Visit note: driverless pallet forklift for a rental firm

The firm hires trucks to warehouses for seasonal peaks. It wants a driverless low-lift forklift that fetches a pallet from the floor, carries it across the hall and sets it down. We would build 150 a year.

**Load.** 2,000 kg at 600 mm load centre, lifted 200 mm. The pallets are 1,000 × 1,200 mm with an open bottom, entered from the 1,000 side. Their openings are clear from 75 to 350 mm either side of the centre line, and 100 mm high.

**Duty.** Eight hours on a charge, with about a dozen loaded trips an hour of 40 m each, at 1 m/s or more. It docks and charges by itself; their supplies are 48 V. Life is ten years.

**Place.** Dry, dusty halls with ramps of 4 % and floor joints with 8 mm steps. People walk there, so ISO 3691-4 applies.

**Size.** At most 1.8 m long, 800 mm wide and 1.1 m high, because it passes doors and runs under conveyors. It must turn within a radius of 1.4 m. Empty, it may weigh 500 kg, the limit of their van's tail lift.

**Hire.** Customers ram things and nobody owns up. One fitter with hand tools must be able to change wheels, battery and damaged outer panels on the customer's site. A dead truck must be movable, even with a pallet on it.

**Cost.** They will pay about €28,000, so our works cost has to stay under €16,000.

**Our side.** We are a plate, sheet-metal and welding shop with our own turning and milling. No machine of ours takes a whole welded frame, and this volume pays for no casting or moulding tools.

The designer's answer:

**What the brief comes down to**

The payload weighs 19.6 kN and hangs 600 mm ahead of the fork heel. Ten years at twelve lifts an hour, eight hours a day and 250 days a year make 240,000 lifts, so welds must be judged for fatigue. I measure x from the fork heel toward the tail.

**Carrying two tonnes with a 500 kg truck**

1. *Legs under the forks.* A counterbalanced truck pivoting at the heel, with all its weight at the tail 445 behind, would need 2,000 × 600 / 445 = 2,700 kg. Hand-truck roller linkages would need arms over 200 long in each fork to lift 200. So two fixed legs run inside hollow forks, and a short mast lifts the forks off them.

2. *Forks.* Each is 156 wide, 1,150 long and centred 215 from the middle. That leaves 62 inside and 57 outside in the pallet's openings, and 10 above the lowered fork.

3. *Fork heels.* An 8 top on two 10 × 52 side bars would bear about 330 MPa at the heel. Two heel bars, 20 × 52, bring this to 5.89 kN·m × 34.6 / 1.51 × 10⁶ mm⁴ = 135 MPa in the plain section. The forks pass through the carriage and are welded there in bevels 16 deep.

4. *Legs.* Each is flame-cut S355, 60 high. About 9 kN at the rollers gives 9,000 × 812 / (86 × 60² / 6) = 142 MPa near the mast. Toward the rollers the leg narrows to 56, as the moment falls.

5. *Load rollers in tandems.* The payload puts 2,000 × 916 / 1,072 = 1,709 kg on the front supports. One roller a side would carry over 850 kg; stock pallet-truck rollers bear 600. Four carry about 460 each with the truck's share, and 580 if the load sits 50 off centre. Rockers swing ±9°, which takes a step of 112 × sin 9° = 17.5.

**Lifting 200 in a low body**

6. *One ram and three chains.* A direct ram needs 200 of stroke and a yoke on the carriage reaching over its rod. A ram of 100 stroke under three pulleys lifts the carriage by its low crossbar instead. It pays with double force: about 42 kN with the carriage, or 135 bar on a 63 bore. The relief valve opens at 160. At 25 mm/s it needs 4.7 l/min and 1.05 kW, which a bought 1.5 kW pack gives.

7. *Chains.* Each leaf chain carries 7 kN; the standard makes a BL546 hold 66.7, and the order text asks for that. One alone would still hold 21 kN with a factor of 3.2.

8. *Mast.* Four rollers guide the carriage in two rolled channels. Rollers 325 apart take 19.6 × 666 / 325 / 2 = 20 kN each from the payload. Lugs above the carriage give this spacing without a taller plate. Shimmed bronze pads hold the side play to 0.5, since each leg has 5 a side between the heel bars.

**Driving and turning in a short tail**

9. *One steered drive wheel.* Two driven wheels would steer by speed, but need a second motor, gearbox and drive out of the same €16,000. One wheel and two tandems also stand firmly on an uneven floor. Two castors are sprung with 200 N each, so that they steady the truck without unloading the drive wheel.

10. *Traction.* The motor stands upright on the steering axis, which keeps the tail short. It gives 7.6 × 24 × 0.94 = 171 N·m. A 4 % ramp with 2 % rolling resistance needs 2,455 × 9.81 × 0.06 × 0.105 = 152 N·m. At 2,500 rpm the 210 wheel runs at 1.15 m/s.

11. *Steering.* Even with all the truck's weight on it, the wheel carries 746 kg. Turning it on the spot takes about 0.6 × 7,300 × 0.07 / 4 = 77 N·m. A 400 W gearmotor and an 18:72 gear pair give 215. A crossed roller bearing carries the unit through ±95°.

12. *A bolted drive plate.* Bearing seat and gear centres must be accurate, and we can't mill a welded frame. The plate is therefore machined apart from it, located by tenons and held by eight M8 screws. Castor housings, stays and lid posts are welded on, so its seats must be finished afterwards.

**Seeing people without a tower**

13. *Scanners and lidar.* The 1.1 m limit rules out a tall sensor tower, so the lidar sits low behind the console, which shades it toward the forks. Two safety scanners look out through a slot in the skirts. The truck travels tail first at full speed. Down 5 % with a worn brake it stops in 1.23 m, inside a 1.4 m field, if the tyre finds a friction of 2.9 / 5.6 = 0.5. On dust that isn't shown: speed and fields must follow a braking test. Forks first the scanners are blind, so speed is held to 0.3 m/s.

**Surviving hire**

14. *Replaceable outside.* A 15 thick bumper arch inside the skirts takes knocks to the bulkhead. Each skirt comes off on two screws and opens the way to wheel, castors and scanners. The battery slides out sideways behind its own door.

15. *Dead truck.* A pull handle frees the brake through a Bowden cable. If it locked when pulled, a laden truck could run away down a 4 % ramp, so it springs back when let go, though towing then takes a second person. Two M16 tow points are reached through holes in the rear cover.

16. *Leads and hose.* The motor leads wind 650 long up to a tie on the steering axis, so full lock twists them gently. Carriage leads hang in loops. The fixed single-acting cylinder needs one hose, bent to R55.

**Making it at 150 a year**

- Frame, carriage and covers: mostly laser-cut plate and sheet, folded where needed and welded. All bends in a sheet run parallel, so a standard brake folds it.
- Mast, anchor bar and fork bars: sawn from rolled stock.
- Legs and fork tops: milled as single plates before welding.
- Cylinder, axles, studs, pulleys and wheel rim: turned. The treads of pulleys and guide rollers and the gear teeth are induction-hardened.
- Bought: motors, wheel gearbox, power pack, chains, bearings, load rollers, battery, sensors and most of the controls.

**Assembly and service**

1. Weld and coat frame, carriage and covers; bolt in the drive plate.
2. Fit scanners, tandems and castors.
3. Hang the drive unit; add motor, steering gear, charging contacts and skirts.
4. Lock the frame's chain anchors while the recess is empty; shim the cylinder parallel to the mast.
5. Lower the carriage in, fit its stops, add the pulleys and pin the chains.
6. Fit power pack, controls, lid and deck, then battery, covers and console.

To change a load roller, raise and prop the empty forks, jack up the leg, draw circlip and pin, drop the tandem and slip off one rocker. The skirts' front bolts are also reached with the forks raised and propped. Only oil would hold them up otherwise, so the truck's tool kit needs two steel props, which aren't in the model yet. One lies across each leg, 300 ahead of the heel, where the raised fork bars stand 230 − 80 = 150 above it. Each is a 120 square tube, 250 long, with two lips 20 deep that straddle the leg. This leaves 10 to lift it in, held by the end that sticks out beside the fork; the forks are then lowered on to both.

**Check against the brief**

- 2,000 kg at 600: with the load centred, nominal stresses in forks and legs stay below half of yield. The load rollers reach 580 of their 600 kg with the load 50 off centre and are full at 60, so the firm must say how far off loads sit. Contact of the guide rollers on the mast, an estimated 1,060 MPa with the tilt of their studs, is the weak spot: above about 4 × 355 / √3 = 820, S355 keeps yielding under rolling. The channels need hardened tracks before release, and these must be tested.
- Lift 200: met by the forks, 2 × 100; stops sit 3 above it. The pallet rises 190, as the forks start 10 below its boards. If the firm means the pallet, the ram needs 5 more stroke and the stops must go up.
- Pallet: met. In an 800 wide pallet with 600 between its outer blocks, the forks would have only 7 a side, too little for driverless docking.
- 1 m/s: met tail first, 1.15; missed forks first, 0.3. Trips therefore run tail first, and the control keeps forks-first travel within marked pallet and charging places, save for the checked backing-off from a floor step. It can't see whether people have room to step aside: the halls must keep that free at the marked places, and whoever presses start must check it at a step.
- Eight hours: 2.2 kWh allows 276 W on average from a new battery, fully drained; the draw is to be added up and tested.
- 48 V: met. Self-charging: provided for, through two contacts in the tail; docking is to be tested.
- Ten years: the fork welds are estimated at 0.9 million rated lifts; to be tested. The welds at the legs' roots are still to be worked out.
- 4 % ramps: torque met. A crest takes 1,072 × 0.04 / 4 = 11 of the 20 under the legs. Grip on dust is to be tested.
- Dust: a filter for the fan isn't in the model yet and must be added; drives and scanner windows are to be tried in dust.
- 8 mm steps: rockers and castors have the travel. Starting with a full load against a sharp step is missed: the two leading load rollers need about 2 × 4.5 × 0.72 = 6.5 kN, and the drive gives 400 / 0.105 = 3.8 kN at peak. This stays open: more torque would only spin a wheel that bears 5.6 kN, so the firm must be asked whether sharp joints can be ramped. Rolling over a step is to be tested. After a stop there, the control backs the truck off for a run-up, but only once a person has seen that the way beyond the fork tips is clear and pressed start.
- Size: met, 1,615 × 710 × 910.
- Turning: met, 1.23 m from the tandems' centre to the tail.
- 500 kg: estimated at 400; braking is sized for 455. To be weighed.
- ISO 3691-4: to be assessed and tested.
- Service by one fitter: provided for, except for the props, which must be added; to be tried on site.
- Moving a dead truck: provided for with the drive wheel straight; a way to turn it by hand must be added. Towing with a load to be tested.
- €16,000: not costed; it must be before release. Laser-cut plate, rolled sections, a single drive and stock rollers serve it.

design.py (build123d, millimetres) builds the pieces and their assembly, and ends with product, the parts list, where each made piece names the folder of its shop programs. Its other words: bodies: what moves as one, the first standing still; joins: how the copies of a body hold; joints: a tree, each at 0 in the pose drawn; stops: copies that meet at the end of a range; couples: gears, screws, belts and cables; rolls: how it runs on the floor; springs: their two ends; cables: drawn only; order: each copy with the way it comes from, and how far; show: about six seconds of the product at work; along: threaded on before the wire is fixed; carries: the load of its use; yearly: how many are made in a year; spec: the ratings, loads, sizes and flows of such a product; drives: what moves each axis; tools: tool points with their payload; unit: two parts of one bought reducer or screw. Part 1 of 5:

FILE: design.py
"""Driverless low-lift pallet forklift. x runs from the fork tips to the tail, 0 at the fork heel; +y is its right side."""
from math import acos, asin, atan2, ceil, cos, degrees, hypot, pi, radians, sin, tan

from build123d import *


SIDES = (1, -1)  # right, left
PAYLOAD, LOAD_CENTRE = 2000, 600
SEAM = 0.5  # seam between two covers
CENTRE_DEPTH = 3.5

# Forks
FORK_L, FORK_W, FORK_Y = 1150, 156, 215
FORK_LOW, FORK_TOP, FORK_T, FORK_EDGE, NOSE_EDGE = 30, 90, 8, 6, 5  # the long edges are chamfered, the nose's edge is round
FORK_UNDER = FORK_TOP - FORK_T
BAR_T, BAR_H, BAR_MID = 10, FORK_UNDER - FORK_LOW, (FORK_LOW + FORK_UNDER) / 2
HEEL_BAR, LEAD_DUCT = (500, 20, BAR_H), (8, 6)  # doubles a side bar at the heel; width and depth of its duct for the tip sensor's lead
ROOT_BEVEL, CHANNEL_BEVEL = 16, 10  # weld bevels round the forks' notches and the mast channels' feet
ROLLER_RECESS = (48, 76, 8, 4)  # in the fork's underside, over the front roller: length, width, corner, depth
NOSE_L, NOSE_T, NOSE_ANGLE, NOSE_R, TIP_R, NOSE_KNEE_Y = 190, 4, 30.5, 380, 25, 69
NOSE_X = NOSE_L - FORK_L
NOSE_POINT = -FORK_L - TIP_R * (1 / sin(radians(NOSE_ANGLE)) - 1)
NOSE_KNEE = NOSE_POINT + NOSE_KNEE_Y / tan(radians(NOSE_ANGLE))
NOSE_PATH = [(NOSE_X, FORK_W / 2), (NOSE_KNEE, NOSE_KNEE_Y, NOSE_R), (NOSE_POINT, 0, TIP_R), (NOSE_KNEE, -NOSE_KNEE_Y, NOSE_R), (NOSE_X, -FORK_W / 2)]
NOSE_LEAN = atan2(FORK_W / 2 - NOSE_KNEE_Y, NOSE_X - NOSE_KNEE)  # the side bars are mitred to it
WINDOW, WINDOW_BEVEL = (98, 88, 8), 1.5  # length, width, corner
TIP_X, TIP_Y, TIP_TAB, TIP_HOLES, TIP_BEAM = -1075, 34, (24, 6), (58, 74), 45  # fork-tip sensor and its tab, inside the nose
TIP_SLOT = (28, 12, 21)  # its window in the nose's right flank: length, height, place along the rolled part

# Legs and load rollers
ROLLER_X, ROLLER_D, ROLLER_W = -700, 85, 68
FRONT_D, BOGIE_PITCH = 74, 112  # the front roller of each tandem runs under the fork's top
BOGIE_TILT = asin((ROLLER_D - FRONT_D) / 2 / BOGIE_PITCH)
PIVOT_X, PIVOT_Z = ROLLER_X - BOGIE_PITCH / 2 * cos(BOGIE_TILT), (ROLLER_D + FRONT_D) / 4
LEG_W, LEG_WAIST, LEG_ROOT_W, LEG_LOW, LEG_TOP = 86, 56, 116, 20, 80  # at the fork's heel, behind the head and under the mast; a 5 % crest and the laden sag take 15.5 of the 20 under it
HEAD_W, PRONG_GAP, PRONG_END, PRONG_ROOT, HEAD_END, HEAD_TAPER = 116, 76, 68, 52, 85, 60  # as flame-cut
TANDEM_BAY, BAY_ROOF = (92, 32, 10), 12  # milled from below: width, end behind the rear roller, corner; the roof that it leaves ends the tandem's swing
PIVOT_SPAN, PIVOT_FACE, PIVOT_PLAY = 110, 34, 0.5  # spot faces for the pin's head and circlip
B6204, SHIM = (20, 47, 14), (20.2, 28, 1)  # bore, outside, width
ROCKER_T, ROCKER_H, ROCKER_END, ROCKER_Y, ROCKER_BUSH = 10, 42, 16, ROLLER_W / 2 + SHIM[2] + 0.2, (20, 23, 10)
AXLE_D, AXLE_SEAT, ROCKER_CHAMFER, PIVOT_HEAD, PIVOT_CLIP = 20, 16, 0.5, (26, 3), (19, 1.2, 1.3)
AXLE_PRESS, AXLE_SLIP = AXLE_SEAT + 0.04, AXLE_SEAT - 0.04  # the axles are pressed into one rocker; the other slips off to change a roller
ROCK_RANGE, ROOF_H = 9, LEG_TOP - BAY_ROOF - PIVOT_Z  # 9 degrees each way take a step of 17
AXLE_HOLES = [(s * BOGIE_PITCH / 2 * cos(BOGIE_TILT), s * BOGIE_PITCH / 2 * sin(BOGIE_TILT)) for s in SIDES]
FRONT_ROLLER_X = PIVOT_X + AXLE_HOLES[1][0]

# Carriage
CARRIAGE_W, CARRIAGE_TOP, CARRIAGE_R, FACE_T, CARRIAGE_T = 640, 367, 25, 20, 50
RIM_W, BAY_Y, SIDE_BAY_LOW, CROSSBAR = 24, 104, 195, (155, 230)  # windows of the back frame, and the bar between the middle two
LUG_Y, LUG_T, LUG_REAR, LUG_TOP, LUG_HOOK = 191.5, 20, 157, 481, 390
LUG_PROFILE = [(CARRIAGE_T, FORK_TOP), (LUG_REAR, FORK_TOP, 20), (LUG_REAR, LUG_TOP, 30), (78, LUG_TOP, 25), (78, 420, 15), (52, LUG_HOOK, 15), (2, LUG_HOOK, 18), (2, CARRIAGE_TOP), (CARRIAGE_T, CARRIAGE_TOP)]
GUIDE_CROWN = 6000  # radius ground across the tread
GUIDE_D, GUIDE_W, GUIDE_LIP, GUIDE_PIN, GUIDE_COLLAR, B5006 = 70.4, 38, 3, (35, 10), (40, 6), (30, 55, 34)
GUIDE_SEAT, GUIDE_BORE, GUIDE_JOURNAL = GUIDE_PIN[0] + 0.1, B5006[1] - 0.02, B5006[0] + 0.02  # the stud is welded round its collar and from inside the bore
GUIDE_END = GUIDE_COLLAR[1] + B5006[2]
UNDERCUT_R, UNDERCUT_DEPTHS = 2, (0.6, 0.4)  # rounds the stud's loaded shoulder; sunk in journal and collar to clear the bearing
UNDERCUT_AT = (GUIDE_JOURNAL / 2 + UNDERCUT_R - UNDERCUT_DEPTHS[0], GUIDE_COLLAR[1] + UNDERCUT_R - UNDERCUT_DEPTHS[1])
PAD, PAD_SPIGOT, PAD_SHIM, PAD_SINK, PAD_THREAD = (40, 5), (20, 6), (20.2, 28, 2), 1, 16  # side-thrust pad: 0 to 4 mm of shims set 0.5 of play to the channel's web
GUIDES = [(121.2, 443), (121.8, 118)]  # the upper one runs on the front flange, the lower one on the rear
LUG_HOLES, HEEL_HOLES = [(105, 295), (105, 205)], [(25, s * 35) for s in SIDES]  # tooling holes
GUSSET_Y, GUSSET_TOP, GUSSET_T = 97, 360, 10
STUD_GUSSET_Y, STUD_GUSSET_REAR, STUD_GUSSET_Z, STUD_GUSSET_T = 136, 148, 110, 15  # backs the lug at the lower guide roller; it bridges the bore, and its weld returns round its end
ANCHOR_W, ANCHOR_REAR, ANCHOR_LIP, ANCHOR_SLOT = 152, 80, 6, (18, 32, 3)  # the plate that guides the chains into the carriage
ANCHOR_LOW, ANCHOR_H = CROSSBAR[0], 30  # the block that they hang it by
SIGHT_PLATE, SIGHT_Z, SIGHT_SLOT, SIGHT_SCREWS = (200, 98, 3, 8), 101, (142, 9), (180, 60)
CAMERA, CAMERA_EARS = (140, 30, 18), 164
HUB, HUB_Z = (90, 30, 24), 260  # junction of the carriage's sensors
FLAG, FLAG_Y, FLAG_Z, FLAG_EARS = (18, 38), 54, 312, 42  # load sensors

# Mast and frame
MAST_X, MAST_Y, MAST_TOP = 121.5, 214, 666
MAST_W, MAST_H, MAST_WALL, MAST_EDGE = 99, 55, 14, 218
MAST_FRONT, MAST_REAR, MAST_OUT = MAST_X - MAST_W / 2, MAST_X + MAST_W / 2, MAST_EDGE + MAST_H
MAST_MITRE, SLING_D, SLING_AT = 45, 22, (103, 686)  # the front track runs on up inside the deck, with a sling hole behind it
OVERRUN, MAST_STOP = 3, 16  # a screw through each web stops the lower roller this far above full lift
YOKE_T, YOKE_TOP, YOKE_DIP = 15, 315, 85
HORN_Y, HORN_FOOT, HORN_R = 105, 135, 20  # the yoke's two horns hold the anchor bar in the chains' line
WALL_X, WALL_T, OPENING_Y, OPENING_TOP = MAST_REAR + YOKE_T, 8, 78, 645
BAY_X = WALL_X + WALL_T  # front of the machinery bay
WALL_W, GUARD_LAP = 640, 6
SHELF_Z, SHELF_T, SHELF_W, SHELF_FRONT = 260, 20, 120, 84
RIB_T, RIB_Y, RIB_H = 10, 40, 120
PLATE_LOW, PLATE_TOP, PLATE_BORE, PLATE_SIDE, EDGE_THREAD = 295, 310, 164, 318, 11  # drive plate
TENON_W, TENON_Y, TENON_PLAY, LEAD_IN = 40, 235, 0.2, 0.8  # tenons locate drive plate and shelf; chamfer of close bores
BRACE, BRACE_T, BRACE_Y, BRACE_TOE, BRACE_HOLES = 85, 16, 154, 32, [(14, -15), (30, -15)]
PLATE_BOLT_YS, PLATE_THREAD, BRACE_SCREWS, BRACE_THREAD = (100, 140), 26, (45, 72), 19  # the drive plate is bolted to bulkhead and braces, so no weld warps its seats
PLATE_TOOLING = [(336, 130), (336, 230)]
TIE_BAR = (50, 30, 159)  # depth, height and front of the chains' anchor bar
TIE_TOP = PLATE_TOP + TIE_BAR[1]
LEDGE_X, LEDGE_Y, LEDGE_T, LEDGE_Z = 110, 316, 8, (235, MAST_TOP)  # the lower ledges carry the side covers, the upper ones the deck
LEDGE_HOLES, LEDGE_HOLE_D, DECK_WASHER, COVER_PIN = [(128, 298), (168, 298)], 11, (6.4, 17, 3), (148, 298)  # the deck is centred on the mast in these wide holes
HOSE_AT, LEAD_Y, LEAD_Z, LEAD_WAY, GROMMET = (-164, 337), 124, 205, 32, 2  # ways through the bulkhead

# Body
FRONT_X, FRONT_Y, REAR_X, REAR_Y = 68, 322, 328, 335
TAIL_X, TAIL_Y, TAIL_TOP = 445, 115, 635
SKIN, SKIN_R, SKIRT_T, SKIRT_R = 2, 4, 3, 6  # outside bend radii
SKIRT_LOW, SKIRT_TOP = [(FRONT_X - 5, 30), (197, 30), (REAR_X - 4, 59)], [(FRONT_X - 5, 186), (203, 186), (REAR_X - 4, 213)]
SCAN_Z, SCAN_H, SCAN_FRONT = 156, 12, 82  # the scanners' slot
SCAN_END, SCAN_BRIDGE, SCAN_END_Y = 242, 7, 70  # it runs on into the tail, past a bridge at the bend
BUMPER_Z, BUMPER_T, BUMPER_THREAD, SKIRT_BOLT_Y, SKIRT_ACCESS = 120, 15, 26, 288, 18  # an arch inside the skirts, bolted to the bulkhead
BUMPER_MID, BUMPER_INSIDE = BUMPER_Z + BUMPER_T / 2, [(433, 0), (420, 95, 60), (303, 292, 30), (BAY_X, 274)]
STAY_AT, STAY_W, STAY_T, STAY_LOW, STAY_SCREW = 190, 40, 15, 177, 195  # holds the skirt's top; jacking point
TOW_Z, TOW_THREAD, TOW_WAY = 250, 16, 38  # plugged thread for an eye bolt DIN 580 M16, and its opening in the rear cover
DECK_Z, DECK_T, POST_X, POST_KNEE, POST_SHOULDER = 755, 3, 264, 196, 619
NOTCH_Y, NOTCH_X = 248, 190
LINER_GAP, LINER_NOTCH = 3, (162, 20)  # room for the mast's front flange; end and height of the notch that clears the mast's web and lets a guide roller by
DOOR_X, DOOR_TOP = 190, 706  # the right post is the battery's door
POST_FLANGE, REAR_SCREWS = 40, (26, 70, 180)  # along the tail's flank
LIGHT_X, LIGHT_W, LIGHT_Z, LIGHT_L, LIGHT_RAKE, LED = 74, 29, 424, 266, 20, (12, 200, 4)
TAB_X, TAB_Y, TAB_T, DECK_FOOT_T = (116, 180), 286, 3, 6
BRACKET_X, BRACKET_LAP, COVER_SCREW_X, COVER_SCREW_ZS = 132, 12, 148, (510, 605)  # a side cover comes off on two screws, sunk in the mast's web
VENT, VENT_Z, VENT_AT = (70, 6, 12, 7), (405, 545), 112  # length, width, pitch, count
FAN, FAN_HOLES, FAN_FLANGE = (92, 25), 82.5, 4
EDGE_Z, EDGE_H, EDGE_OUT = 99, 26, 20
EDGE_SCREWS, EDGE_FLANK_SCREW, EDGE_LEAD = (228, 300), 180, 204
CONSOLE_W, CONSOLE_X, CONSOLE_TOP, CONSOLE_RIDGE, CONSOLE_REAR, CONSOLE_EAVE, CONSOLE_LOW = 310, NOTCH_X - SKIN, 910, 240, 385, 713, 681
CONSOLE_PATH = [(CONSOLE_REAR, TAIL_TOP + SEAM), (CONSOLE_REAR, CONSOLE_EAVE, SKIN_R), (CONSOLE_RIDGE, CONSOLE_TOP, SKIN_R), (CONSOLE_X, CONSOLE_TOP)]
CONSOLE_SCREWS, FOOT_X, FOOT_Y = [(284, 85), (314, 85)], (274, 324), 75
SCREEN, SCREEN_DOWN, SCREEN_SCREWS = (190, 120), 105, (212, 110)
SPEAKER, SPEAKER_Y, SPEAKER_Z, SPEAKER_SCREWS = (52, 32, 2), -90, 667, (42, 42)
STOP_X, STOP_Y, START_Y, STOP_HOLE, START_HOLE, STOP_TRAVEL = 272, 306, -194, 16.2, 19.2, 4
DECK_WAY_X, DECK_WAY = 298, (38, 112, 10)  # cable opening under the console
ISOLATOR_AT, PANEL_STUD, LIDAR_X, LID_SCREW = (364, -200), 16, 413, (414, 75)
LID_T, LID_POST, LID_POST_AT, LID_FIX, LID_EDGE_Y = 8, (30, 16), (381, 164), 16, 45  # the lid is part of the frame, screwed and dowelled to two posts
LID_LOW, LID_EDGE_THREAD, POST_THREAD, POST_DOWEL, LIDAR_DOWEL, LIDAR_DOWEL_Y = TAIL_TOP - LID_T, 10, 15, (6, 20), (4, 12), 18
LIDAR_SLOT = 1  # the lidar's second dowel stands in a slot that is this much longer than wide
BACK_WAY_TOP = 747  # opening of the deck's back, under the console
RELEASE_AT, RELEASE_L, RELEASE_TRAVEL = (348, 245), 60, 15  # handle that frees the brake of a dead truck
ANTENNA, ANTENNA_AT = (46, 15, PANEL_STUD), (364, 200)  # outside the steel covers: diameter, height, stud
# The charging block hangs under the drive plate; its contacts lie 0.5 behind the tail's face, so 20.5 behind the safety edge, for a dock with sprung poles
CHARGER_X, CHARGER_Z, CHARGER_BODY, CHARGER_FACE, CHARGER_EAR = 431, 276, (176, 38), (170, 30), (18, 20, 8)
CHARGER_SCREW, CHARGER_LEAD_Y, CONTACT = (434, 98), 62, (40, 24, 6)

# Lift
RAM_X, STROKE, BORE, BARREL_D, ROD_D = 120, 100, 63, 73, 40
BASE_H, BASE_SPIGOT, BASE_PILOT, BASE_PCD, BASE_THREAD, BASE_FLAT, BASE_FLAT_W = 44, 6, (20, 7), 47, 18, 33, 26
BASE_SHIM = (10.5, 26, 1)  # three stacks set the cylinder parallel to the mast: 0.05 moves the crosshead by 0.7
BASE_Z = SHELF_Z + BASE_SHIM[2]
PORT_Z, PORT_D, PORT_PITCH, PORT_L, PORT_CORE, OIL_WAY = 18, 13.16, 1.337, 13, (11.8, 18), 8  # G1/4 port
BARREL_Z, BARREL_TOP = BASE_Z + BASE_H, 535
PISTON_Z, PISTON_H, PISTON_SEAL, PISTON_RING = BARREL_Z + BASE_SPIGOT, 60, (53, 8, 8), (60, 38, 10)  # grooves: root, height, width
GLAND_THREAD, GLAND_PITCH, GLAND_TL, GLAND_D, GLAND_H = 66, 1.5, 20, 76, 15
WIPER, WIPER_MOUTH, WIPER_LIP, WIPER_H = (48, 8, 5), 45.5, 39, 8  # housing to ISO 6195 A for a 40 rod: root, height, width; opening; the wiper's free bore and height
ROD_BUSH, ROD_BUSH_Z, GLAND_PILOT, PISTON_D = (40, 44, 40), -33, BORE - 0.04, BORE - 0.4  # rod and piston touch only bush and guide tape
PORT_SEAL = (13.74, 16.2, 20.57, 2.03)  # bonded seal G1/4: bore, steel ring, outside, thickness
GLAND_REACH = BARREL_TOP - PISTON_Z - PISTON_H - STROKE  # its skirt ends the stroke
GLAND_CORE, GLAND_RELIEF, SPANNER = 64.4, 63.6, (6, 8, 62)  # holes for the pin spanner: diameter, depth, distance
BREATHER_D, BREATHER_Z = 5, BARREL_TOP - BARREL_Z - GLAND_REACH - 3  # a sintered filter vents the rod side
ROD_RUN, ROD_THREAD, ROD_TL, ROD_RELIEF, ROD_SPIGOT, ROD_TIP, ROD_TIP_L = ROD_D - 0.07, 20, 30, 16.4, (30, 6), 30, 20
HEAD_Z, HEAD_BASE, HEAD_D, HEAD_IN, HEAD_OUT, HEAD_OVER, HEAD_PIN, HEAD_R = 567, 30, 56, 19, 36, 30, 6, 11  # crosshead
PULLEY_Z, PULLEY_D, TREAD_D, PULLEY_W, TREAD_W, CHAIN_PITCH = 662, 116, 92, 34, 29, 55
CHAIN_YS = (CHAIN_PITCH, 0, -CHAIN_PITCH)
B6007, BORE_CLIP, SHAFT_CLIP = (35, 62, 14), (65, 2, 2.15), (33, 1.5, 1.6)  # circlips: groove, thickness, groove width
SHAFT_L, SPACER_D, PULLEY_BORE = 152, 43, B6007[1] - 0.02
BEARING_OUT = BORE_CLIP[1] / 2 + B6007[2]
CHAIN_W, CHAIN_T, CHAIN_PIN = 28, 15.1, (5.96, 46)  # envelope of leaf chain BL546 (ISO 4347 LH1046)
CHAIN_HOLE = 6
CHAIN_R = (TREAD_D + CHAIN_T) / 2
CLEVIS_Z, CLEVIS, STEM_D, STEM_END = 421, (28, 36, 94), 16, 285
CLEVIS_FORK, CLEVIS_PIN, SPLIT_PIN_Y = 26, 14, 20  # depth of the fork and of its pin
ADJUSTER_Z, ADJUSTER_H, ADJUSTER_END = 205, 60, 110  # the carriage's anchors: the crossbar keeps them from turning, and a socket sets their nuts from below
REAR_PIN_Z, FRONT_PIN_Z = CLEVIS_Z + CLEVIS[2] - CLEVIS_PIN, ADJUSTER_Z + ADJUSTER_H - CLEVIS_PIN
CHAIN_LAP, CHAIN_HOOK = STROKE + 15, 7  # a chain is drawn as a bight and two ends that slide and hook in it, so that it is whole at every height
BIGHT_FRONT, BIGHT_REAR = FRONT_PIN_Z + CLEVIS_PIN + STROKE + 1, REAR_PIN_Z + CLEVIS_PIN + 1
KEEPER_D, KEEPER_L, KEEPER_T, KEEPER_ANGLE, KEEPER_GAP, KEEPER_EYE = 6, 100, 8, 40, 2.5, 5.5  # keeps slack chains on their pulleys
KEEPER_R = CHAIN_R + (CHAIN_T + KEEPER_D) / 2 + KEEPER_GAP
KEEPER_AT = (KEEPER_R * cos(radians(KEEPER_ANGLE)), KEEPER_R * sin(radians(KEEPER_ANGLE)))
ENCODER_AT, WIRE_AT, SWITCH_Y, SWITCH_Z = (128, 72), (125, 146), 202, (105, 293)  # the switches sense the lug's rear edge across 3 mm
WIRE_END, WIRE_STUD, WIRE_THREAD = (7, 6), (4, 6), 8  # the draw wire's swivel: across flats, height; its stud; the thread for it under the stud gusset

# Drive unit
STEER_X, STEER_RANGE, WHEEL_D, WHEEL_W = 316, 95, 210, 70
RIM_D, RIM_BORE, RIM_WEB, RIM_PILOT, RIM_PCD = 170, 150, (3, 15), 50, 72
BOX_LOW, BOX_TOP, BOX_OFFSET, BOX_PILOT, SPUR_RATIO, BEVEL_RATIO = 218, 251, 66, 70, 3, 8
B30207, TAPER_Y = (35, 72, 18), (-2, 24)
MODULE, RING_TEETH, PINION_TEETH, BACKLASH, RING_FACE, RING_BOSS, SPIGOT_H, ROOT_R = 3, 72, 18, 0.15, 20, 136, 6, 1.2
MESH = MODULE * (RING_TEETH + PINION_TEETH) / 2
SLEW, SLEW_Z, SLEW_TRACK, SLEW_PCI, SLEW_PCO, SLEW_N = (90, 210, 25), 273, 147.5, 112, 187, 12
SLEW_TOP, REGISTER, SPIGOT_D = SLEW_Z + SLEW[2], SLEW[1] + 0.16, SLEW[0] - 0.08
ADAPTER_H, ADAPTER_D, ADAPTER_BORE, ADAPTER_SINK, ADAPTER_CBORE = 25, 146, 50, 14, 14
MOTOR_Z, MOTOR_FRAME, MOTOR_PILOT, MOTOR_PCD, MOTOR_SHAFT, MOTOR_L = SLEW_TOP + ADAPTER_H, 110, 95, 130, 19, 170
BRAKE_D, BRAKE_L, CODER_D, CODER_L, TERMINAL_X = 115, 48, 58, 32, 66
RELEASE_R, RELEASE_ANGLE = 40, 150  # where the Bowden cable takes the brake's release yoke
COUPLING_D, COUPLING_Z, HUB_LENGTHS, JAW_H, JAW_GAP, JAW_ROOT = 40, 252, (19, 36), 11, 12, 20  # jaw coupling, size 19: takes up the 0.12 between motor and gearbox
HUB_SCREW, HUB_SCREW_AT = (5, 8), 10  # each hub slides on its shaft, and a set screw bears on the key
CLAMP_Z, CLAMP_ARM_Y, CLAMP_ARM_T, CLAMP_ARM_H, CLAMP_HOLES = 691, -8, 6, 18, 50  # where the motor's leads are tied, on the steering axis
GEAR_PILOT, GEAR_SCREWS, GEAR_SHAFT, GEAR_RATIO = 50, 60, 20, 50
PINION_Z, PINION_FACE, PINION_H, PINION_HUB, KEY_W, KEY_TOP = 252, 20, 44, 40, 6, 12.8  # keyway to DIN 6885
GUARD_LOW, GUARD_IN, GUARD_Y, GUARD_X = 237, -80, -BRACE_Y - BRACE_T - SKIN, (BAY_X + 6, STEER_X + 36)  # guard round the pinion
GUARD_PATH = [(GUARD_X[0], GUARD_Y), (GUARD_X[1], GUARD_Y, SKIN_R), (GUARD_X[1], GUARD_Y + 60)]

# Castors
CASTOR_X, CASTOR_Y, TRAIL, CASTOR_D, CASTOR_W, CASTOR_RISE = 275, 200, 25, 80, 25, 10
ARM_T, ARM_TOP, ARM_BOSS, PIN_D, PIN_COLLAR, PIN_CLIP = 20, 93, 18, 12, 15, (11.5, 1, 1.1)
KING_D, KING_COLLAR, B51104, BUSH = 20, (36, 8), (20, 35, 10), (20, 23, 25)
SPRING_Z, SPRING_D, SPRING_WIRE, SPRING_L, SPRING_FREE = ARM_TOP + KING_COLLAR[1] + B51104[2], 37, 4, 58, 73  # 200 N each, which leaves the weight on the drive wheel
TUBE_Z, TUBE_D, TUBE_NOSE, TUBE_SPIGOT, TUBE_SEAT, TUBE_BORE, TUBE_WAIST = SPRING_Z + CASTOR_RISE, 40, 27, (34, 10), 230, 25, 21.5
KING_TOP, KING_THREAD = TUBE_SEAT + 0.1, 17

# Power and controls
EAR = 3  # thickness of a unit's fixing ears
BATTERY, BATTERY_Y, BATTERY_BOLTS = (126, 236, 390), 86, [(120, 565), (298, 400), (298, 640)]  # it slides in from the right, onto its socket
BATTERY_PLUG, SOCKET, SOCKET_AT, SOCKET_Y = (90, 36, 12), (98, 44), (260, 670), 64  # width, height, reach; width, height; place (x, z); its back
SOCKET_ARM_Y, SOCKET_ARM_T = 70, 8
POLES, POLE_PIN, POLE_LUG = [(224, 681), (240, 665)], (8, 18), (18, 4)  # the socket's plus and minus: places (x, z); diameter and length of pin and lug; a boot covers each lug
PACK_AT, PACK_D, PACK_SCREWS, PACK_STAGES = (260, -258), 110, 96, (6, 166, 211, 385)  # tops of foot, tank, manifold, motor
SCANNER_AT, SCANNER, SCANNER_EARS, SCANNER_SHIM = (280, 282), (80, 108), 94, (5.2, 10, 2)  # shims under three ears level the beam in its slot
RACK_X, RACK_W, RACK_LIP, RACK_FOOT = 400, 280, 24, (414, 124)
RACK_PATH = [(RACK_X + RACK_LIP, LID_LOW), (RACK_X, LID_LOW, SKIN_R), (RACK_X, PLATE_TOP, SKIN_R), (RACK_X + RACK_LIP, PLATE_TOP)]
RACK_WAY, RACK_WAYS = (78, 24, 6), [(44, 597), (-44, 597), (58, 430), (-58, 461)]  # cable openings: width, height, corner; places
RACK_PLUG, RACK_PLUGS = (68, 24, 6), [(62, 557), (-58, 557)]  # openings over the drives' power plugs
RACK_EYE, RACK_EYE_YS, RACK_EYE_Z = 14, (106, 126), 609  # grommets that carry one lead each
RACK_TRIM = (300, 6, 1)  # covers a side edge: length, lap, wall
# Units: width along their ears, height, depth; then their place (y, z)
TRACTION_DRIVE, STEERING_DRIVE, SAFETY_UNIT = ((84, 130, 36), (58, 510)), ((76, 90, 30), (-58, 530)), ((84, 90, 34), (58, 370))
CONTACTOR, CONTACTOR_Z, FUSE, CONTROL_FUSE, CONVERTER, PANEL_Y = (56, 50, 58), (535, 460), ((70, 26, 30), 605), ((48, 18, 26), 577), ((76, 36, 50), 397), -140
PRECHARGE = ((60, 24, 30), 641)
COMPUTER, COMPUTER_X, SWITCH, SWITCH_AT = (120, 76, 56), 232, (50, 48, 26), (233, 120)
LIDAR, DRAW_WIRE, END_SWITCH, TIP_SENSOR = (50, 50, 40), (50, 50, 52), (14, 18, 11), (20, 12, 38, 80)
BOARD, BOARD_AT, BOARD_HOLES, STANDOFF = (120, 100, 1.6, 3), (-66, 389), (112, 92), 8
BOARD_OUTPUTS = ("main contactor", "pump contactor", "lowering valve", "brake", "precharge", "fan", "left light", "right light")
BOARD_PLUGS = {**{name: (13 * k - 45, 38) for k, name in enumerate(BOARD_OUTPUTS)}, "supply": (-42, -42), "computer": (-28, -42), "safety": (28, -42)}

# Stopping: laden, downhill, with a worn brake
LADEN, BRAKE_TORQUE, BRAKE_WORN, GRADE = PAYLOAD + 455, 384, 0.8, 0.05  # kg; N m at the wheel
RESPONSE, FIELD_EXTRA, SPEED_STEPS = 0.14, 100, (0.3, 0.6, 0.9, 1.15)  # s for scanner, controller and brake; the scanner's supplement; m/s


def protective_field(speed):
    """How far beyond the safety edge the scanners guard at a speed, in m."""
    pull = 9.81 * GRADE
    slowing, top = BRAKE_WORN * BRAKE_TORQUE / (WHEEL_D / 2000) / LADEN - pull, speed + pull * RESPONSE
    return ceil(10 * (top * RESPONSE + top ** 2 / (2 * slowing) + FIELD_EXTRA / 1000)) / 10


def span(size):
    """Distance between the two fixing holes of a unit."""
    return size[0] + 14


def side_y(x, inset=0):
    """Half the body's width at x: its sides flare toward the rear."""
    return FRONT_Y + (x - FRONT_X) * tan(FLARE) - inset / cos(FLARE)


def flank(s, inset=0):
    """The point s along the tail's slanted flank from the body's rear corner."""
    return (REAR_X + s * sin(SWEEP) - inset * cos(SWEEP), REAR_Y - s * cos(SWEEP) - inset * sin(SWEEP))


def height(line, x):
    """Height of the sloping part of a skirt edge at x."""
    (x0, z0), (x1, z1) = line[1:]
    return z0 + (z1 - z0) * (x - x0) / (x1 - x0)


FLARE, SWEEP = atan2(REAR_Y - FRONT_Y, REAR_X - FRONT_X), atan2(TAIL_X - REAR_X, REAR_Y - TAIL_Y)
SLOPE = atan2(CONSOLE_TOP - CONSOLE_EAVE, CONSOLE_REAR - CONSOLE_RIDGE)
TAIL_INNER = (TAIL_X - SKIN, TAIL_Y - SKIN * tan(SWEEP / 2))
SKIRT_PATH = [(TAIL_X, 0), (TAIL_X, TAIL_Y, SKIRT_R), (REAR_X, REAR_Y, SKIRT_R), (FRONT_X, FRONT_Y, SKIRT_R), (FRONT_X, MAST_OUT + SEAM)]
COVER_PATH = [(POST_X - SEAM, side_y(POST_X - SEAM)), (FRONT_X, FRONT_Y, SKIN_R), (FRONT_X, MAST_Y)]
POST_PATH = [flank(POST_FLANGE), (REAR_X, REAR_Y, SKIN_R), (FRONT_X, FRONT_Y, SKIN_R), (FRONT_X, MAST_Y)]
DECK_SIDE_PATH = [(REAR_X - DECK_T, side_y(REAR_X - DECK_T)), *POST_PATH[2:]]
DOOR_PATH = [*POST_PATH[:2], (DOOR_X, side_y(DOOR_X))]
BRACKET_PATH = [(COVER_SCREW_X + BRACKET_LAP, MAST_OUT), (BRACKET_X, MAST_OUT, SKIN_R), (BRACKET_X, side_y(BRACKET_X, SKIN))][::-1]
LIP_X, LINER_Y = MAST_FRONT + MAST_WALL, NOTCH_Y + SKIN
LINER_PATH = [(LIP_X + LINER_GAP, -LINER_Y), (NOTCH_X + SKIN, -LINER_Y, SKIN_R), (NOTCH_X + SKIN, LINER_Y, SKIN_R), (LIP_X + LINER_GAP, LINER_Y)]
COVER_END = flank(POST_FLANGE + 2 * SEAM)
REAR_PATH = [(COVER_END[0], -COVER_END[1]), (TAIL_X, -TAIL_Y, SKIN_R), (TAIL_X, TAIL_Y, SKIN_R), COVER_END]
ON_FLOOR = (Align.CENTER, Align.CENTER, Align.MIN)


# ---------------------------------------------------------------- sketch helpers

def corner(before, point, after):
    """Start, middle and end of the corner at point (x, y, size): a radius, or a chamfer if the size is negative."""
    p, size = Vector(*point[:2]), point[2] if len(point) > 2 else 0
    if not size:
        return [p]
    a, b = (Vector(*before[:2]) - p).normalized(), (Vector(*after[:2]) - p).normalized()
    if size < 0:
        return [p - a * size, p - b * size]
    half = acos(a.dot(b)) / 2
    return [p + a * (size / tan(half)), p + (a + b).normalized() * (size / sin(half) - size), p + b * (size / tan(half))]


def outline(points, plane=Plane.XY):
    """A closed sketch through corners."""
    turns = [corner(points[k - 1], p, points[(k + 1) % len(points)]) for k, p in enumerate(points)]
    with BuildSketch(plane) as sketch:
        with BuildLine():
            for turn, following in zip(turns, turns[1:] + turns[:1]):
                if len(turn) > 1:
                    (ThreePointArc if len(turn) == 3 else Line)(*turn)
                if (following[0] - turn[-1]).length > 1e-6:
                    Line(turn[-1], following[0])
        make_face()
    return sketch.sketch


def inset(path, t):
    """The path that runs t to the left of a path that only turns left."""
    ways = [(Vector(*b[:2]) - Vector(*a[:2])).normalized() for a, b in zip(path, path[1:])]
    lefts = [Vector(-w.Y, w.X) for w in ways]
    shifts = [(m + n) * (t / (1 + m.dot(n))) for m, n in zip(lefts[:1] + lefts, lefts + lefts[-1:])]
    return [(p[0] + s.X, p[1] + s.Y, *(r - t for r in p[2:])) for p, s in zip(path, shifts)]


def folded(path, t, z=0):
    """Section of a sheet, t thick, whose outside follows the path."""
    return outline(path + inset(path, t)[::-1], Plane.XY.offset(z))


def both_sides(half, about=0):
    """A half outline and its mirror image across the sketch's y axis (about=0) or x axis (about=1)."""
    return half + [tuple(-v if k == about else v for k, v in enumerate(p)) for p in half[::-1]]


def oblong(x0, x1, y0, y1, r=0, plane=Plane.XY):
    return outline([(x0, y0, r), (x1, y0, r), (x1, y1, r), (x0, y1, r)], plane)


def lathe(profile):
    """Half section (radius, z, corner) of a round piece."""
    return outline(profile, Plane.XZ)


def centre_hole(z):
    """End of a half section whose face at z keeps the lathe's 60 degree centre hole."""
    return [(CENTRE_DEPTH * tan(pi / 6), z), (0, z - CENTRE_DEPTH)]


def prism(sketch, t, mode=Mode.ADD, way=(0, 0, 1)):
    return extrude(sketch, amount=t, dir=way, mode=mode)


def bore(d, places, length=1000):
    """Holes of diameter d at places, reaching length / 2 each way."""
    with Locations(*places):
        Cylinder(d / 2, length, mode=Mode.SUBTRACT)


def blind(d, depth, places):
    """Flat-ended holes that run against the z axis of their places."""
    with Locations(*places):
        Cylinder(d / 2, depth, align=(Align.CENTER, Align.CENTER, Align.MAX), mode=Mode.SUBTRACT)


def tapped(d, depth, places):
    """Blind tapped holes: thread depth long, the core drilled three pitches deeper."""
    blind(d, depth, places)
    with Locations(*places):
        with Locations((0, 0, -depth)):
            core = d - PITCH[d]
            Cylinder(core / 2, 3 * PITCH[d], align=(Align.CENTER, Align.CENTER, Align.MAX), mode=Mode.SUBTRACT)


def lead_in(d, places, size=LEAD_IN):
    """Chamfers the mouths of holes that run against the z axis of their places."""
    with Locations(*places):
        Cone(d / 2, d / 2 + size, size, align=(Align.CENTER, Align.CENTER, Align.MAX), mode=Mode.SUBTRACT)


def sunk(m, places):
    """Holes for countersunk screws, which run against the z axis of their places."""
    bore(CLEAR[m], places)
    lead_in(CLEAR[m], places, (SINK[m] - CLEAR[m]) / 2)


def peg(d, z0, z1, at=(0, 0), mode=Mode.ADD):
    with Locations((*at, z0)):
        Cylinder(d / 2, z1 - z0, align=ON_FLOOR, mode=mode)


def facing(point, way):
    """A place whose z axis points along way."""
    return Plane(origin=point, z_dir=way).location


def ring_of(pcd, count, start=0):
    return [(pcd / 2 * cos(radians(start + 360 * k / count)), pcd / 2 * sin(radians(start + 360 * k / count))) for k in range(count)]


def grid(size, at=(0, 0)):
    return [(at[0] + i * size[0] / 2, at[1] + j * size[1] / 2) for i in SIDES for j in SIDES]


def pair(distance, at=(0, 0)):
    return [(at[0] + s * distance / 2, at[1]) for s in SIDES]


def on_side(x, z, side=1, deep=0):
    """Plane on the body's side, its z axis pointing out."""
    return Plane(origin=(x + deep * sin(FLARE), side * (side_y(x) - deep * cos(FLARE)), z), x_dir=(cos(FLARE), side * sin(FLARE), 0), z_dir=(-sin(FLARE), side * cos(FLARE), 0))


def on_flank(s, z, side=1, deep=0):
    """Plane on the tail's flank, its z axis pointing out."""
    x, y = flank(s, deep)
    return Plane(origin=(x, side * y, z), x_dir=(sin(SWEEP), -side * cos(SWEEP), 0), z_dir=(cos(SWEEP), side * sin(SWEEP), 0))


def gear_teeth(teeth):
    """Involute spur gear, 20 degrees, with a tooth on +x."""
    pitch_r, angle = MODULE * teeth / 2, radians(20)
    base, tip, root = pitch_r * cos(angle), pitch_r + MODULE, pitch_r - 1.25 * MODULE
    half = lambda r: (pi * MODULE - 2 * BACKLASH) / 4 / pitch_r + tan(angle) - angle - tan(acos(min(base / r, 1))) + acos(min(base / r, 1))
    start = max(base, root)
    radii = [start, start + (tip - start) * 0.15, start + (tip - start) * 0.3, start + (tip - start) * 0.65, tip]
    polar = lambda r, a: (r * cos(a), r * sin(a))
    with BuildSketch(mode=Mode.PRIVATE) as tooth:
        with BuildLine():
            for s in SIDES:
                points = [polar(r, s * half(r)) for r in radii]
                ThreePointArc(*points[:3])
                ThreePointArc(*points[2:])
                Line(points[0], polar(root - 1, s * half(root)))
            ThreePointArc(polar(tip, -half(tip)), (tip, 0), polar(tip, half(tip)))
            Line(polar(root - 1, -half(root)), polar(root - 1, half(root)))
        make_face()
    with BuildSketch() as gear:
        Circle(root)
        with PolarLocations(0, teeth):
            add(tooth.sketch)
        fillet(gear.vertices().filter_by(lambda v: abs(hypot(v.X, v.Y) - root) < 0.01 and abs(v.Y) > 0.01), ROOT_R)
    return gear.sketch


PITCH = {3: 0.5, 4: 0.7, 5: 0.8, 6: 1, 8: 1.25, 10: 1.5, 16: 2, 20: 2.5}
RIVET_BUSH = {3: (5.5, 7.9, 3.2), 4: (6.7, 9.5, 3.8), 5: (7.9, 11.1, 4.4)}  # threads in sheet: shank, body, height
SHANK = {m: size[0] for m, size in RIVET_BUSH.items()}
CLEAR = {3: 3.4, 4: 4.5, 5: 5.5, 6: 6.6, 8: 9, 10: 11, 16: 17}
SUNK_HEAD = {5: (11.2, 3), 8: (17.92, 5)}  # ISO 10642: head, key
SINK = {5: 11.6, 8: 18.4}  # countersinks that leave these heads under the face

# Hole patterns that two pieces share
SIGHT_HOLES = grid(SIGHT_SCREWS, (0, SIGHT_Z))
CAMERA_HOLES = pair(CAMERA_EARS, (0, SIGHT_Z)) + pair(span(HUB), (0, HUB_Z))
FLAG_HOLES = [p for s in SIDES for p in pair(FLAG_EARS, (s * FLAG_Y, FLAG_Z))]
ENCODER_HOLES = [(ENCODER_AT[0], ENCODER_AT[1] + s * 32) for s in SIDES]
SWITCH_HOLES = [(SWITCH_Y, z + s * 14) for z in SWITCH_Z for s in SIDES]
PANEL_HOLES = [p for size, z in (*((CONTACTOR, z) for z in CONTACTOR_Z), FUSE, CONTROL_FUSE, CONVERTER, PRECHARGE) for p in pair(span(size), (PANEL_Y, z))]
RACK_HOLES = [p for size, at in (TRACTION_DRIVE, STEERING_DRIVE, SAFETY_UNIT) for p in pair(span(size), at)]
BOARD_POSTS = grid(BOARD_HOLES, BOARD_AT)
SLEW_HOLES = [(STEER_X + x, y) for x, y in ring_of(SLEW_PCO, SLEW_N, 15)]
RING_HOLES, MOTOR_HOLES, RIM_HOLES = ring_of(SLEW_PCI, SLEW_N), ring_of(MOTOR_PCD, 4, 45), ring_of(RIM_PCD, 6)
GEAR_HOLES = grid((GEAR_SCREWS, GEAR_SCREWS), (STEER_X, -MESH))
PACK_HOLES = grid((PACK_SCREWS, PACK_SCREWS), PACK_AT)
SCANNER_FEET = [*pair(SCANNER_EARS), (0, -SCANNER_EARS / 2)]
SCANNER_HOLES = [(SCANNER_AT[0] + x, s * (SCANNER_AT[1] + y)) for s in SIDES for x, y in SCANNER_FEET]
CHARGER_HOLES = [(CHARGER_SCREW[0], s * CHARGER_SCREW[1]) for s in SIDES]
RACK_FEET = [(RACK_FOOT[0], s * RACK_FOOT[1]) for s in SIDES]
MAST_WAYS = pair(2 * LEAD_Y, (0, LEAD_Z))
PLATE_WAYS = [(369, s * 198) for s in SIDES]  # cable holes of the drive plate
PLATE_WAY_D, PLATE_MID = 40, (PLATE_LOW + PLATE_TOP) / 2
LID_HOLES = [(LID_SCREW[0], s * LID_SCREW[1]) for s in SIDES]
LIDAR_HOLES = [(LIDAR_X, s * span(LIDAR) / 2) for s in SIDES]
LIDAR_DOWELS = [(LIDAR_X, s * LIDAR_DOWEL_Y) for s in SIDES]
POST_SCREWS, POST_DOWELS = [[(LID_POST_AT[0] + k * LID_FIX / 2, s * LID_POST_AT[1]) for s in SIDES] for k in (-1, 1)]
LID_EDGE_SCREWS = [facing((TAIL_X, s * LID_EDGE_Y, TAIL_TOP - LID_T / 2), (1, 0, 0)) for s in SIDES]
MAST_STOP_Z = GUIDES[1][1] + 2 * STROKE + OVERRUN + (GUIDE_D + MAST_STOP) / 2
CONSOLE_HOLES = [(x, s * y) for x, y in CONSOLE_SCREWS for s in SIDES]
DECK_UNIT_HOLES = [(COMPUTER_X, s * span(COMPUTER) / 2) for s in SIDES] + pair(span(SWITCH), SWITCH_AT)
GUARD_SCREWS = [facing((BAY_X + x, GUARD_Y, PLATE_LOW + z), (0, -1, 0)) for x, z in BRACE_HOLES]
BASE_HOLES = ring_of(BASE_PCD, 3, 90)
PLATE_BOLTS = [(s * y, PLATE_MID) for s in SIDES for y in PLATE_BOLT_YS]
BRACE_BOLTS = [(BAY_X + x, s * (BRACE_Y + BRACE_T / 2)) for s in SIDES for x in BRACE_SCREWS]
SOCKET_HOLES = pair(span(SOCKET), SOCKET_AT)
RACK_EYES = [(s * y, RACK_EYE_Z) for s in SIDES for y in RACK_EYE_YS]
DOOR_SCREW = on_flank(REAR_SCREWS[0], TAIL_TOP - LID_T / 2).location
SCREEN_PLANE = Plane(origin=(CONSOLE_RIDGE + SCREEN_DOWN * cos(SLOPE), 0, CONSOLE_TOP - SCREEN_DOWN * sin(SLOPE)), x_dir=(0, 1, 0), z_dir=(sin(SLOPE), 0, cos(SLOPE)))
FAN_PLANE = on_flank(VENT_AT, VENT_Z[0], -1)


def edge_screws(side):
    """Places of a safety edge's screws on the skirt's inside, heads pointing in."""
    planes = [on_side(x, EDGE_Z, side, SKIRT_T) for x in EDGE_SCREWS] + [on_flank(EDGE_FLANK_SCREW, EDGE_Z, side, SKIRT_T)]
    return [facing(p.origin, -p.z_dir) for p in planes]


# ---------------------------------------------------------------- frame

def leg_outline():
    tip, root, end = PIVOT_X - PRONG_END, ROLLER_X + PRONG_ROOT, ROLLER_X + HEAD_END
    half = [(root, PRONG_GAP / 2, 8), (tip, PRONG_GAP / 2), (tip, HEAD_W / 2, -2), (end, HEAD_W / 2, 40), (end + HEAD_TAPER, LEG_WAIST / 2, 40), (0, LEG_W / 2),
            (CARRIAGE_T + 6, LEG_W / 2, 25), (MAST_FRONT, LEG_ROOT_W / 2), (WALL_X, LEG_ROOT_W / 2)]
    return outline(both_sides(half, 1))

def make_leg():
    with BuildPart() as leg:
        high, (wide, behind, r) = LEG_TOP - LEG_LOW, TANDEM_BAY
        prism(leg_outline(), high)
        prism(oblong(PIVOT_X - PRONG_END - 2 * r, ROLLER_X + behind, -wide / 2, wide / 2, r), high - BAY_ROOF, Mode.SUBTRACT)
        blind(PIVOT_FACE, (HEAD_W - PIVOT_SPAN) / 2, [facing((PIVOT_X, s * HEAD_W / 2, PIVOT_Z - LEG_LOW), (0, s, 0)) for s in SIDES])
        pivot = facing((PIVOT_X, PIVOT_SPAN / 2, PIVOT_Z - LEG_LOW), (0, 1, 0))
        bore(AXLE_D, [pivot])
        lead_in(AXLE_D, [pivot])
    return leg.part


MAST_L = MAST_TOP - LEG_TOP + (MAST_W / 2 - MAST_WALL) * tan(radians(MAST_MITRE))  # along the web's middle


def make_right_mast_channel():
    """Its x axis points to the front, its y axis into the recess."""
    with BuildPart() as channel:
        prism(outline(both_sides([(MAST_W / 2, 0), (MAST_W / 2, MAST_H), (MAST_W / 2 - MAST_WALL, MAST_H), (MAST_W / 2 - MAST_WALL, MAST_WALL)])), MAST_L + MAST_W)
        split(bisect_by=Plane(origin=(0, 0, MAST_L), z_dir=(-sin(radians(MAST_MITRE)), 0, cos(radians(MAST_MITRE)))), keep=Keep.BOTTOM)
        chamfer(channel.edges().group_by(Axis.Z)[0].filter_by(lambda e: e.center().Y < 0.01 or abs(e.center().X) > MAST_W / 2 - 0.01), CHANNEL_BEVEL)
        sunk(5, [facing((MAST_X - COVER_SCREW_X, MAST_WALL, z - LEG_TOP), (0, 1, 0)) for z in COVER_SCREW_ZS])
        bore(SLING_D, [facing((MAST_X - SLING_AT[0], 0, SLING_AT[1] - LEG_TOP), (0, 1, 0))])
        bore(MAST_STOP, [facing((0, 0, MAST_STOP_Z - LEG_TOP), (0, 1, 0))])
    return channel.part


def make_left_mast_channel():
    return mirror(make_right_mast_channel(), about=Plane.YZ)


def make_mast_yoke():
    with BuildPart() as yoke:
        inner, notch = FORK_Y - LEG_ROOT_W / 2, TENON_W / 2 + TENON_PLAY
        bevel = YOKE_DIP - OPENING_Y  # weld bevels at the anchor bar's end, above and below
        horn = [(HORN_FOOT, YOKE_TOP, HORN_R), (HORN_Y, TIE_TOP, HORN_R), (YOKE_DIP, TIE_TOP), (OPENING_Y, TIE_TOP - bevel), (OPENING_Y, PLATE_TOP + bevel), (YOKE_DIP, PLATE_TOP)]
        half = [(inner, FORK_LOW), (inner, LEG_TOP), (MAST_OUT, LEG_TOP), (MAST_OUT, MAST_TOP), (MAST_EDGE, MAST_TOP), (MAST_EDGE, YOKE_TOP, 8), *horn, (YOKE_DIP, SHELF_Z, 8),
                (notch, SHELF_Z), (notch, SHELF_Z - SHELF_T)]
        prism(outline(both_sides(half)), YOKE_T)
        bore(LEAD_WAY, MAST_WAYS)
        bore(CLEAR[8], PLATE_BOLTS)
        bore(4, ENCODER_HOLES + SWITCH_HOLES)
    return yoke.part


def make_bulkhead():
    with BuildPart() as wall:
        wide, waist = side_y(WALL_X, SKIRT_T), SKIRT_TOP[0][1]
        half = [(wide, FORK_LOW), (wide, SCAN_Z - SCAN_H), (wide - 24, SCAN_Z - SCAN_H, 4), (wide - 24, SCAN_Z + SCAN_H, 4), (wide, SCAN_Z + SCAN_H), (wide, waist), (WALL_W / 2, waist + 10), (WALL_W / 2, MAST_TOP, 4)]
        prism(outline(both_sides(half)), WALL_T)
        prism(oblong(-OPENING_Y, OPENING_Y, SHELF_Z, OPENING_TOP, 6), WALL_T, Mode.SUBTRACT)
        bore(LEAD_WAY, [*MAST_WAYS, HOSE_AT])
        with BuildSketch():
            with Locations(*pair(2 * TENON_Y, (0, PLATE_MID))):
                Rectangle(TENON_W + 2 * TENON_PLAY, PLATE_TOP - PLATE_LOW + 2 * TENON_PLAY)
        extrude(amount=WALL_T, mode=Mode.SUBTRACT)
        bore(CLEAR[8], BATTERY_BOLTS + PLATE_BOLTS)
        bore(CLEAR[10], pair(2 * SKIRT_BOLT_Y, (0, BUMPER_MID)))
        bore(4, PANEL_HOLES)
    return wall.part


def make_chain_guard():
    with BuildPart() as guard:
        prism(oblong(-OPENING_Y - GUARD_LAP, OPENING_Y + GUARD_LAP, TIE_TOP, OPENING_TOP + GUARD_LAP, 2), SKIN)
    return guard.part


def make_gear_guard():
    with BuildPart() as guard:
        prism(oblong(-OPENING_Y - GUARD_LAP, OPENING_Y + GUARD_LAP, SHELF_Z - GUARD_LAP, PLATE_LOW, 2), SKIN)
    return guard.part


def make_cable_arm():
    with BuildPart() as arm:
        root, low, top, end = OPENING_TOP + GUARD_LAP + 1, CLAMP_Z - CLAMP_ARM_H / 2, CLAMP_Z + CLAMP_ARM_H / 2, STEER_X + CLAMP_HOLES / 2 + 8
        prism(outline([(BAY_X, root), (BAY_X + 16, root), (BAY_X + 46, low, 20), (end, low, 4), (end, top, 4), (BAY_X + 30, top, 20), (BAY_X, MAST_TOP)]), CLAMP_ARM_T)
        bore(CLAMP_ARM_T, pair(CLAMP_HOLES, (STEER_X, CLAMP_Z)))
    return arm.part


def make_socket_arm():
    with BuildPart() as arm:
        (x, z), (w, h), lap, face = SOCKET_AT, SOCKET, OPENING_TOP + GUARD_LAP + 1, BAY_X + SKIN
        low, top, end = z - h / 2 - 10, z + h / 2 + 10, x + span(SOCKET) / 2 + 7
        prism(outline([(BAY_X, MAST_TOP), (BAY_X, lap), (face, lap), (face, low - 40), (face + 12, low - 40), (face + 52, low, 20), (end, low, 4), (end, top, 4), (face, top, 4), (face, MAST_TOP)]), SOCKET_ARM_T)
        prism(oblong(x - w / 2 - 1, x + w / 2 + 1, z - h / 2 - 1, z + h / 2 + 1, 2), SOCKET_ARM_T, Mode.SUBTRACT)
        bore(4, SOCKET_HOLES)
    return arm.part


def make_cylinder_shelf():
    with BuildPart() as shelf:
        prism(outline(both_sides([(SHELF_FRONT - RAM_X, SHELF_W / 2, 10), (MAST_REAR - RAM_X, SHELF_W / 2), (MAST_REAR - RAM_X, TENON_W / 2), (WALL_X - 1 - RAM_X, TENON_W / 2, -2)], 1)), SHELF_T)
        bore(BASE_PILOT[0] + 0.3, [(0, 0)])
        bore(CLEAR[10], BASE_HOLES)
    return shelf.part


def make_shelf_rib():
    with BuildPart() as rib:
        deep = MAST_REAR - SHELF_FRONT - 6
        prism(outline([(0, 0, -8), (-deep, 0), (-deep, -12), (-12, -RIB_H), (0, -RIB_H)]), RIB_T)
    return rib.part


def make_drive_plate():
    with BuildPart() as plate:
        t = PLATE_TOP - PLATE_LOW
        near, far = TENON_Y - TENON_W / 2, TENON_Y + TENON_W / 2
        prism(outline(both_sides([(BAY_X, near), (WALL_X + 1, near, -2), (WALL_X + 1, far, -2), (BAY_X, far), (BAY_X, PLATE_SIDE), (*flank(17, SKIN), 6), (*TAIL_INNER, 8)], 1)), t)
        bore(PLATE_BORE, [(STEER_X, 0)])
        peg(REGISTER, 0, SLEW_TOP - PLATE_LOW, (STEER_X, 0), Mode.SUBTRACT)  # register of the slewing bearing
        lead_in(REGISTER, [facing((STEER_X, 0, 0), (0, 0, -1))])
        bore(GEAR_PILOT, [(STEER_X, -MESH)])
        lead_in(GEAR_PILOT, [(STEER_X, -MESH, t)])
        bore(TUBE_SPIGOT[0] + 0.4, [(CASTOR_X, s * CASTOR_Y) for s in SIDES])
        bore(PLATE_WAY_D, PLATE_WAYS)
        bore(8, SLEW_HOLES + PACK_HOLES + PLATE_TOOLING)
        sunk(8, [(x, y, t) for x, y in BRACE_BOLTS])
        tapped(8, PLATE_THREAD, [facing((BAY_X, y, t / 2), (-1, 0, 0)) for y, _ in PLATE_BOLTS])
        bore(6, GEAR_HOLES + RACK_FEET)
        bore(5, SCANNER_HOLES + CHARGER_HOLES)
        tapped(5, EDGE_THREAD, [on_flank(s, t / 2, side, SKIN).location for s in REAR_SCREWS for side in SIDES])
    return plate.part


def make_plate_brace():
    with BuildPart() as brace:
        prism(outline([(0, 0, -8), (0, -BRACE), (12, -BRACE), (BRACE, -BRACE_TOE), (BRACE, 0)]), BRACE_T)
        bore(5, BRACE_HOLES)
        tapped(8, BRACE_THREAD, [facing((x, 0, BRACE_T / 2), (0, 1, 0)) for x in BRACE_SCREWS])
    return brace.part


def make_anchor_bar():
    with BuildPart() as bar:
        Box(TIE_BAR[0], 2 * OPENING_Y, TIE_BAR[1], align=(Align.MIN, Align.CENTER, Align.MIN))
        bore(CLEAR[STEM_D], [(RAM_X + CHAIN_R - TIE_BAR[2], y) for y in CHAIN_YS])
    return bar.part


def make_cover_ledge():
    with BuildPart() as ledge:
        prism(outline([(LEDGE_X, MAST_OUT), (WALL_X, MAST_OUT), (WALL_X, LEDGE_Y), (LEDGE_X, LEDGE_Y, 8)]), LEDGE_T)
        bore(LEDGE_HOLE_D, LEDGE_HOLES)
        bore(6, [COVER_PIN])
    return ledge.part


def make_right_skirt():
    with BuildPart() as skirt:
        prism(folded(SKIRT_PATH, SKIRT_T), TAIL_TOP)
        prism(outline(SKIRT_LOW + [(TAIL_X + 5, SKIRT_LOW[2][1]), (TAIL_X + 5, SKIRT_TOP[2][1])] + SKIRT_TOP[::-1], Plane.XZ), 2 * REAR_Y, Mode.INTERSECT, (0, 1, 0))
        slot = Plane.XY.offset(SCAN_Z - SCAN_H / 2)
        prism(outline([(SCAN_FRONT, MAST_Y), (REAR_X - 20, MAST_Y), flank(SCAN_END, 20), flank(SCAN_END, -20), (REAR_X + 20, REAR_Y + 20), (SCAN_FRONT, REAR_Y + 20)], slot), SCAN_H, Mode.SUBTRACT)
        prism(oblong(TAIL_X - 10, TAIL_X + 5, SCAN_END_Y, TAIL_Y - SCAN_BRIDGE, plane=slot), SCAN_H, Mode.SUBTRACT)
        bore(CLEAR[5], edge_screws(1), 10)
        bore(12, [on_side(EDGE_LEAD, EDGE_Z).location], 10)  # the safety edge's plug
        bore(CLEAR[8], [on_flank(STAY_AT, STAY_SCREW).location], 10)
        bore(SKIRT_ACCESS, [facing((FRONT_X, SKIRT_BOLT_Y, BUMPER_MID), (1, 0, 0))], 10)  # way to the bumper's bolt, with the forks raised
    return skirt.part


def make_left_skirt():
    return mirror(make_right_skirt(), about=Plane.XZ)


def make_bumper_rail():
    """Half of the arch that takes a push on the tail to the bulkhead: 3.8 kN gives 90 MPa."""
    with BuildPart() as rail:
        prism(outline([*inset(SKIRT_PATH, SKIRT_T)[:3], (BAY_X, side_y(BAY_X, SKIRT_T)), *BUMPER_INSIDE[::-1]]), BUMPER_T)
        tapped(10, BUMPER_THREAD, [facing((BAY_X, SKIRT_BOLT_Y, BUMPER_T / 2), (-1, 0, 0))])
    return rail.part


def make_tail_stay():
    with BuildPart() as stay:
        prism(outline(both_sides([(STAY_W / 2, STAY_LOW, 6), (STAY_W / 2, PLATE_LOW)])), STAY_T)
        bore(TOW_THREAD, [(0, TOW_Z)])
        bore(8, [(0, STAY_SCREW)])
    return stay.part


def make_lid_post():
    with BuildPart() as post:
        high = LID_LOW - PLATE_TOP
        Box(*LID_POST, high, align=ON_FLOOR)
        tapped(6, POST_THREAD, [(-LID_FIX / 2, 0, high)])
        blind(POST_DOWEL[0] - 0.02, POST_DOWEL[1] - LID_T + 2, [(LID_FIX / 2, 0, high)])
    return post.part


# ---------------------------------------------------------------- tandem load rollers

def make_rocker():
    """The slopes at the ends of its top edge come to lie flat under the leg's roof: 8.6 kN there gives 45 MPa."""
    with BuildPart() as rocker:
        end, top, tip, swing = BOGIE_PITCH / 2 + ROCKER_END, ROCKER_H / 2, ROCKER_END - 2, radians(ROCK_RANGE)
        knee = (ROOF_H - top * cos(swing)) / sin(swing)
        belly = [(x / abs(x) * end, z - tip, tip - 1) for x, z in AXLE_HOLES]
        prism(outline([belly[0], (0, -top, 60), belly[1], *both_sides([(-end, top - (end - knee) * tan(swing), 6), (-knee, top)])]), ROCKER_T)
        for d, places in ((ROCKER_BUSH[1], [(0, 0)]), (AXLE_SEAT, AXLE_HOLES)):
            bore(d, places)
            lead_in(d, [facing((x, y, z), (0, 0, z - 1)) for x, y in places for z in (0, ROCKER_T)], ROCKER_CHAMFER)
    return rocker.part


def make_load_axle():
    with BuildPart() as axle:
        r, end = AXLE_D / 2 - 0.01, ROCKER_Y + ROCKER_T - 0.5
        slip, press = [[(seat / 2, s * end, -1), (seat / 2, s * ROCKER_Y), (r, s * ROCKER_Y, -0.5)] for s, seat in zip(SIDES, (AXLE_SLIP, AXLE_PRESS))]
        revolve(lathe([*centre_hole(end)[::-1], *slip, *press[::-1], (0, -end)]), axis=Axis.Z)
    return axle.part


PIVOT_GROOVE = PIVOT_SPAN / 2 + PIVOT_PLAY


def make_tandem_pin():
    with BuildPart() as pin:
        r, head, root, end, back = AXLE_D / 2 - 0.02, PIVOT_HEAD[0] / 2, PIVOT_CLIP[0] / 2, PIVOT_GROOVE + 4, -PIVOT_SPAN / 2 - PIVOT_HEAD[1]
        groove = [(r, PIVOT_GROOVE), (root, PIVOT_GROOVE), (root, PIVOT_GROOVE + PIVOT_CLIP[2]), (r, PIVOT_GROOVE + PIVOT_CLIP[2])]
        revolve(lathe([(0, back), (head, back, -0.5), (head, -PIVOT_SPAN / 2), (r, -PIVOT_SPAN / 2), *groove, (r, end, -1), *centre_hole(end)]), axis=Axis.Z)
    return pin.part
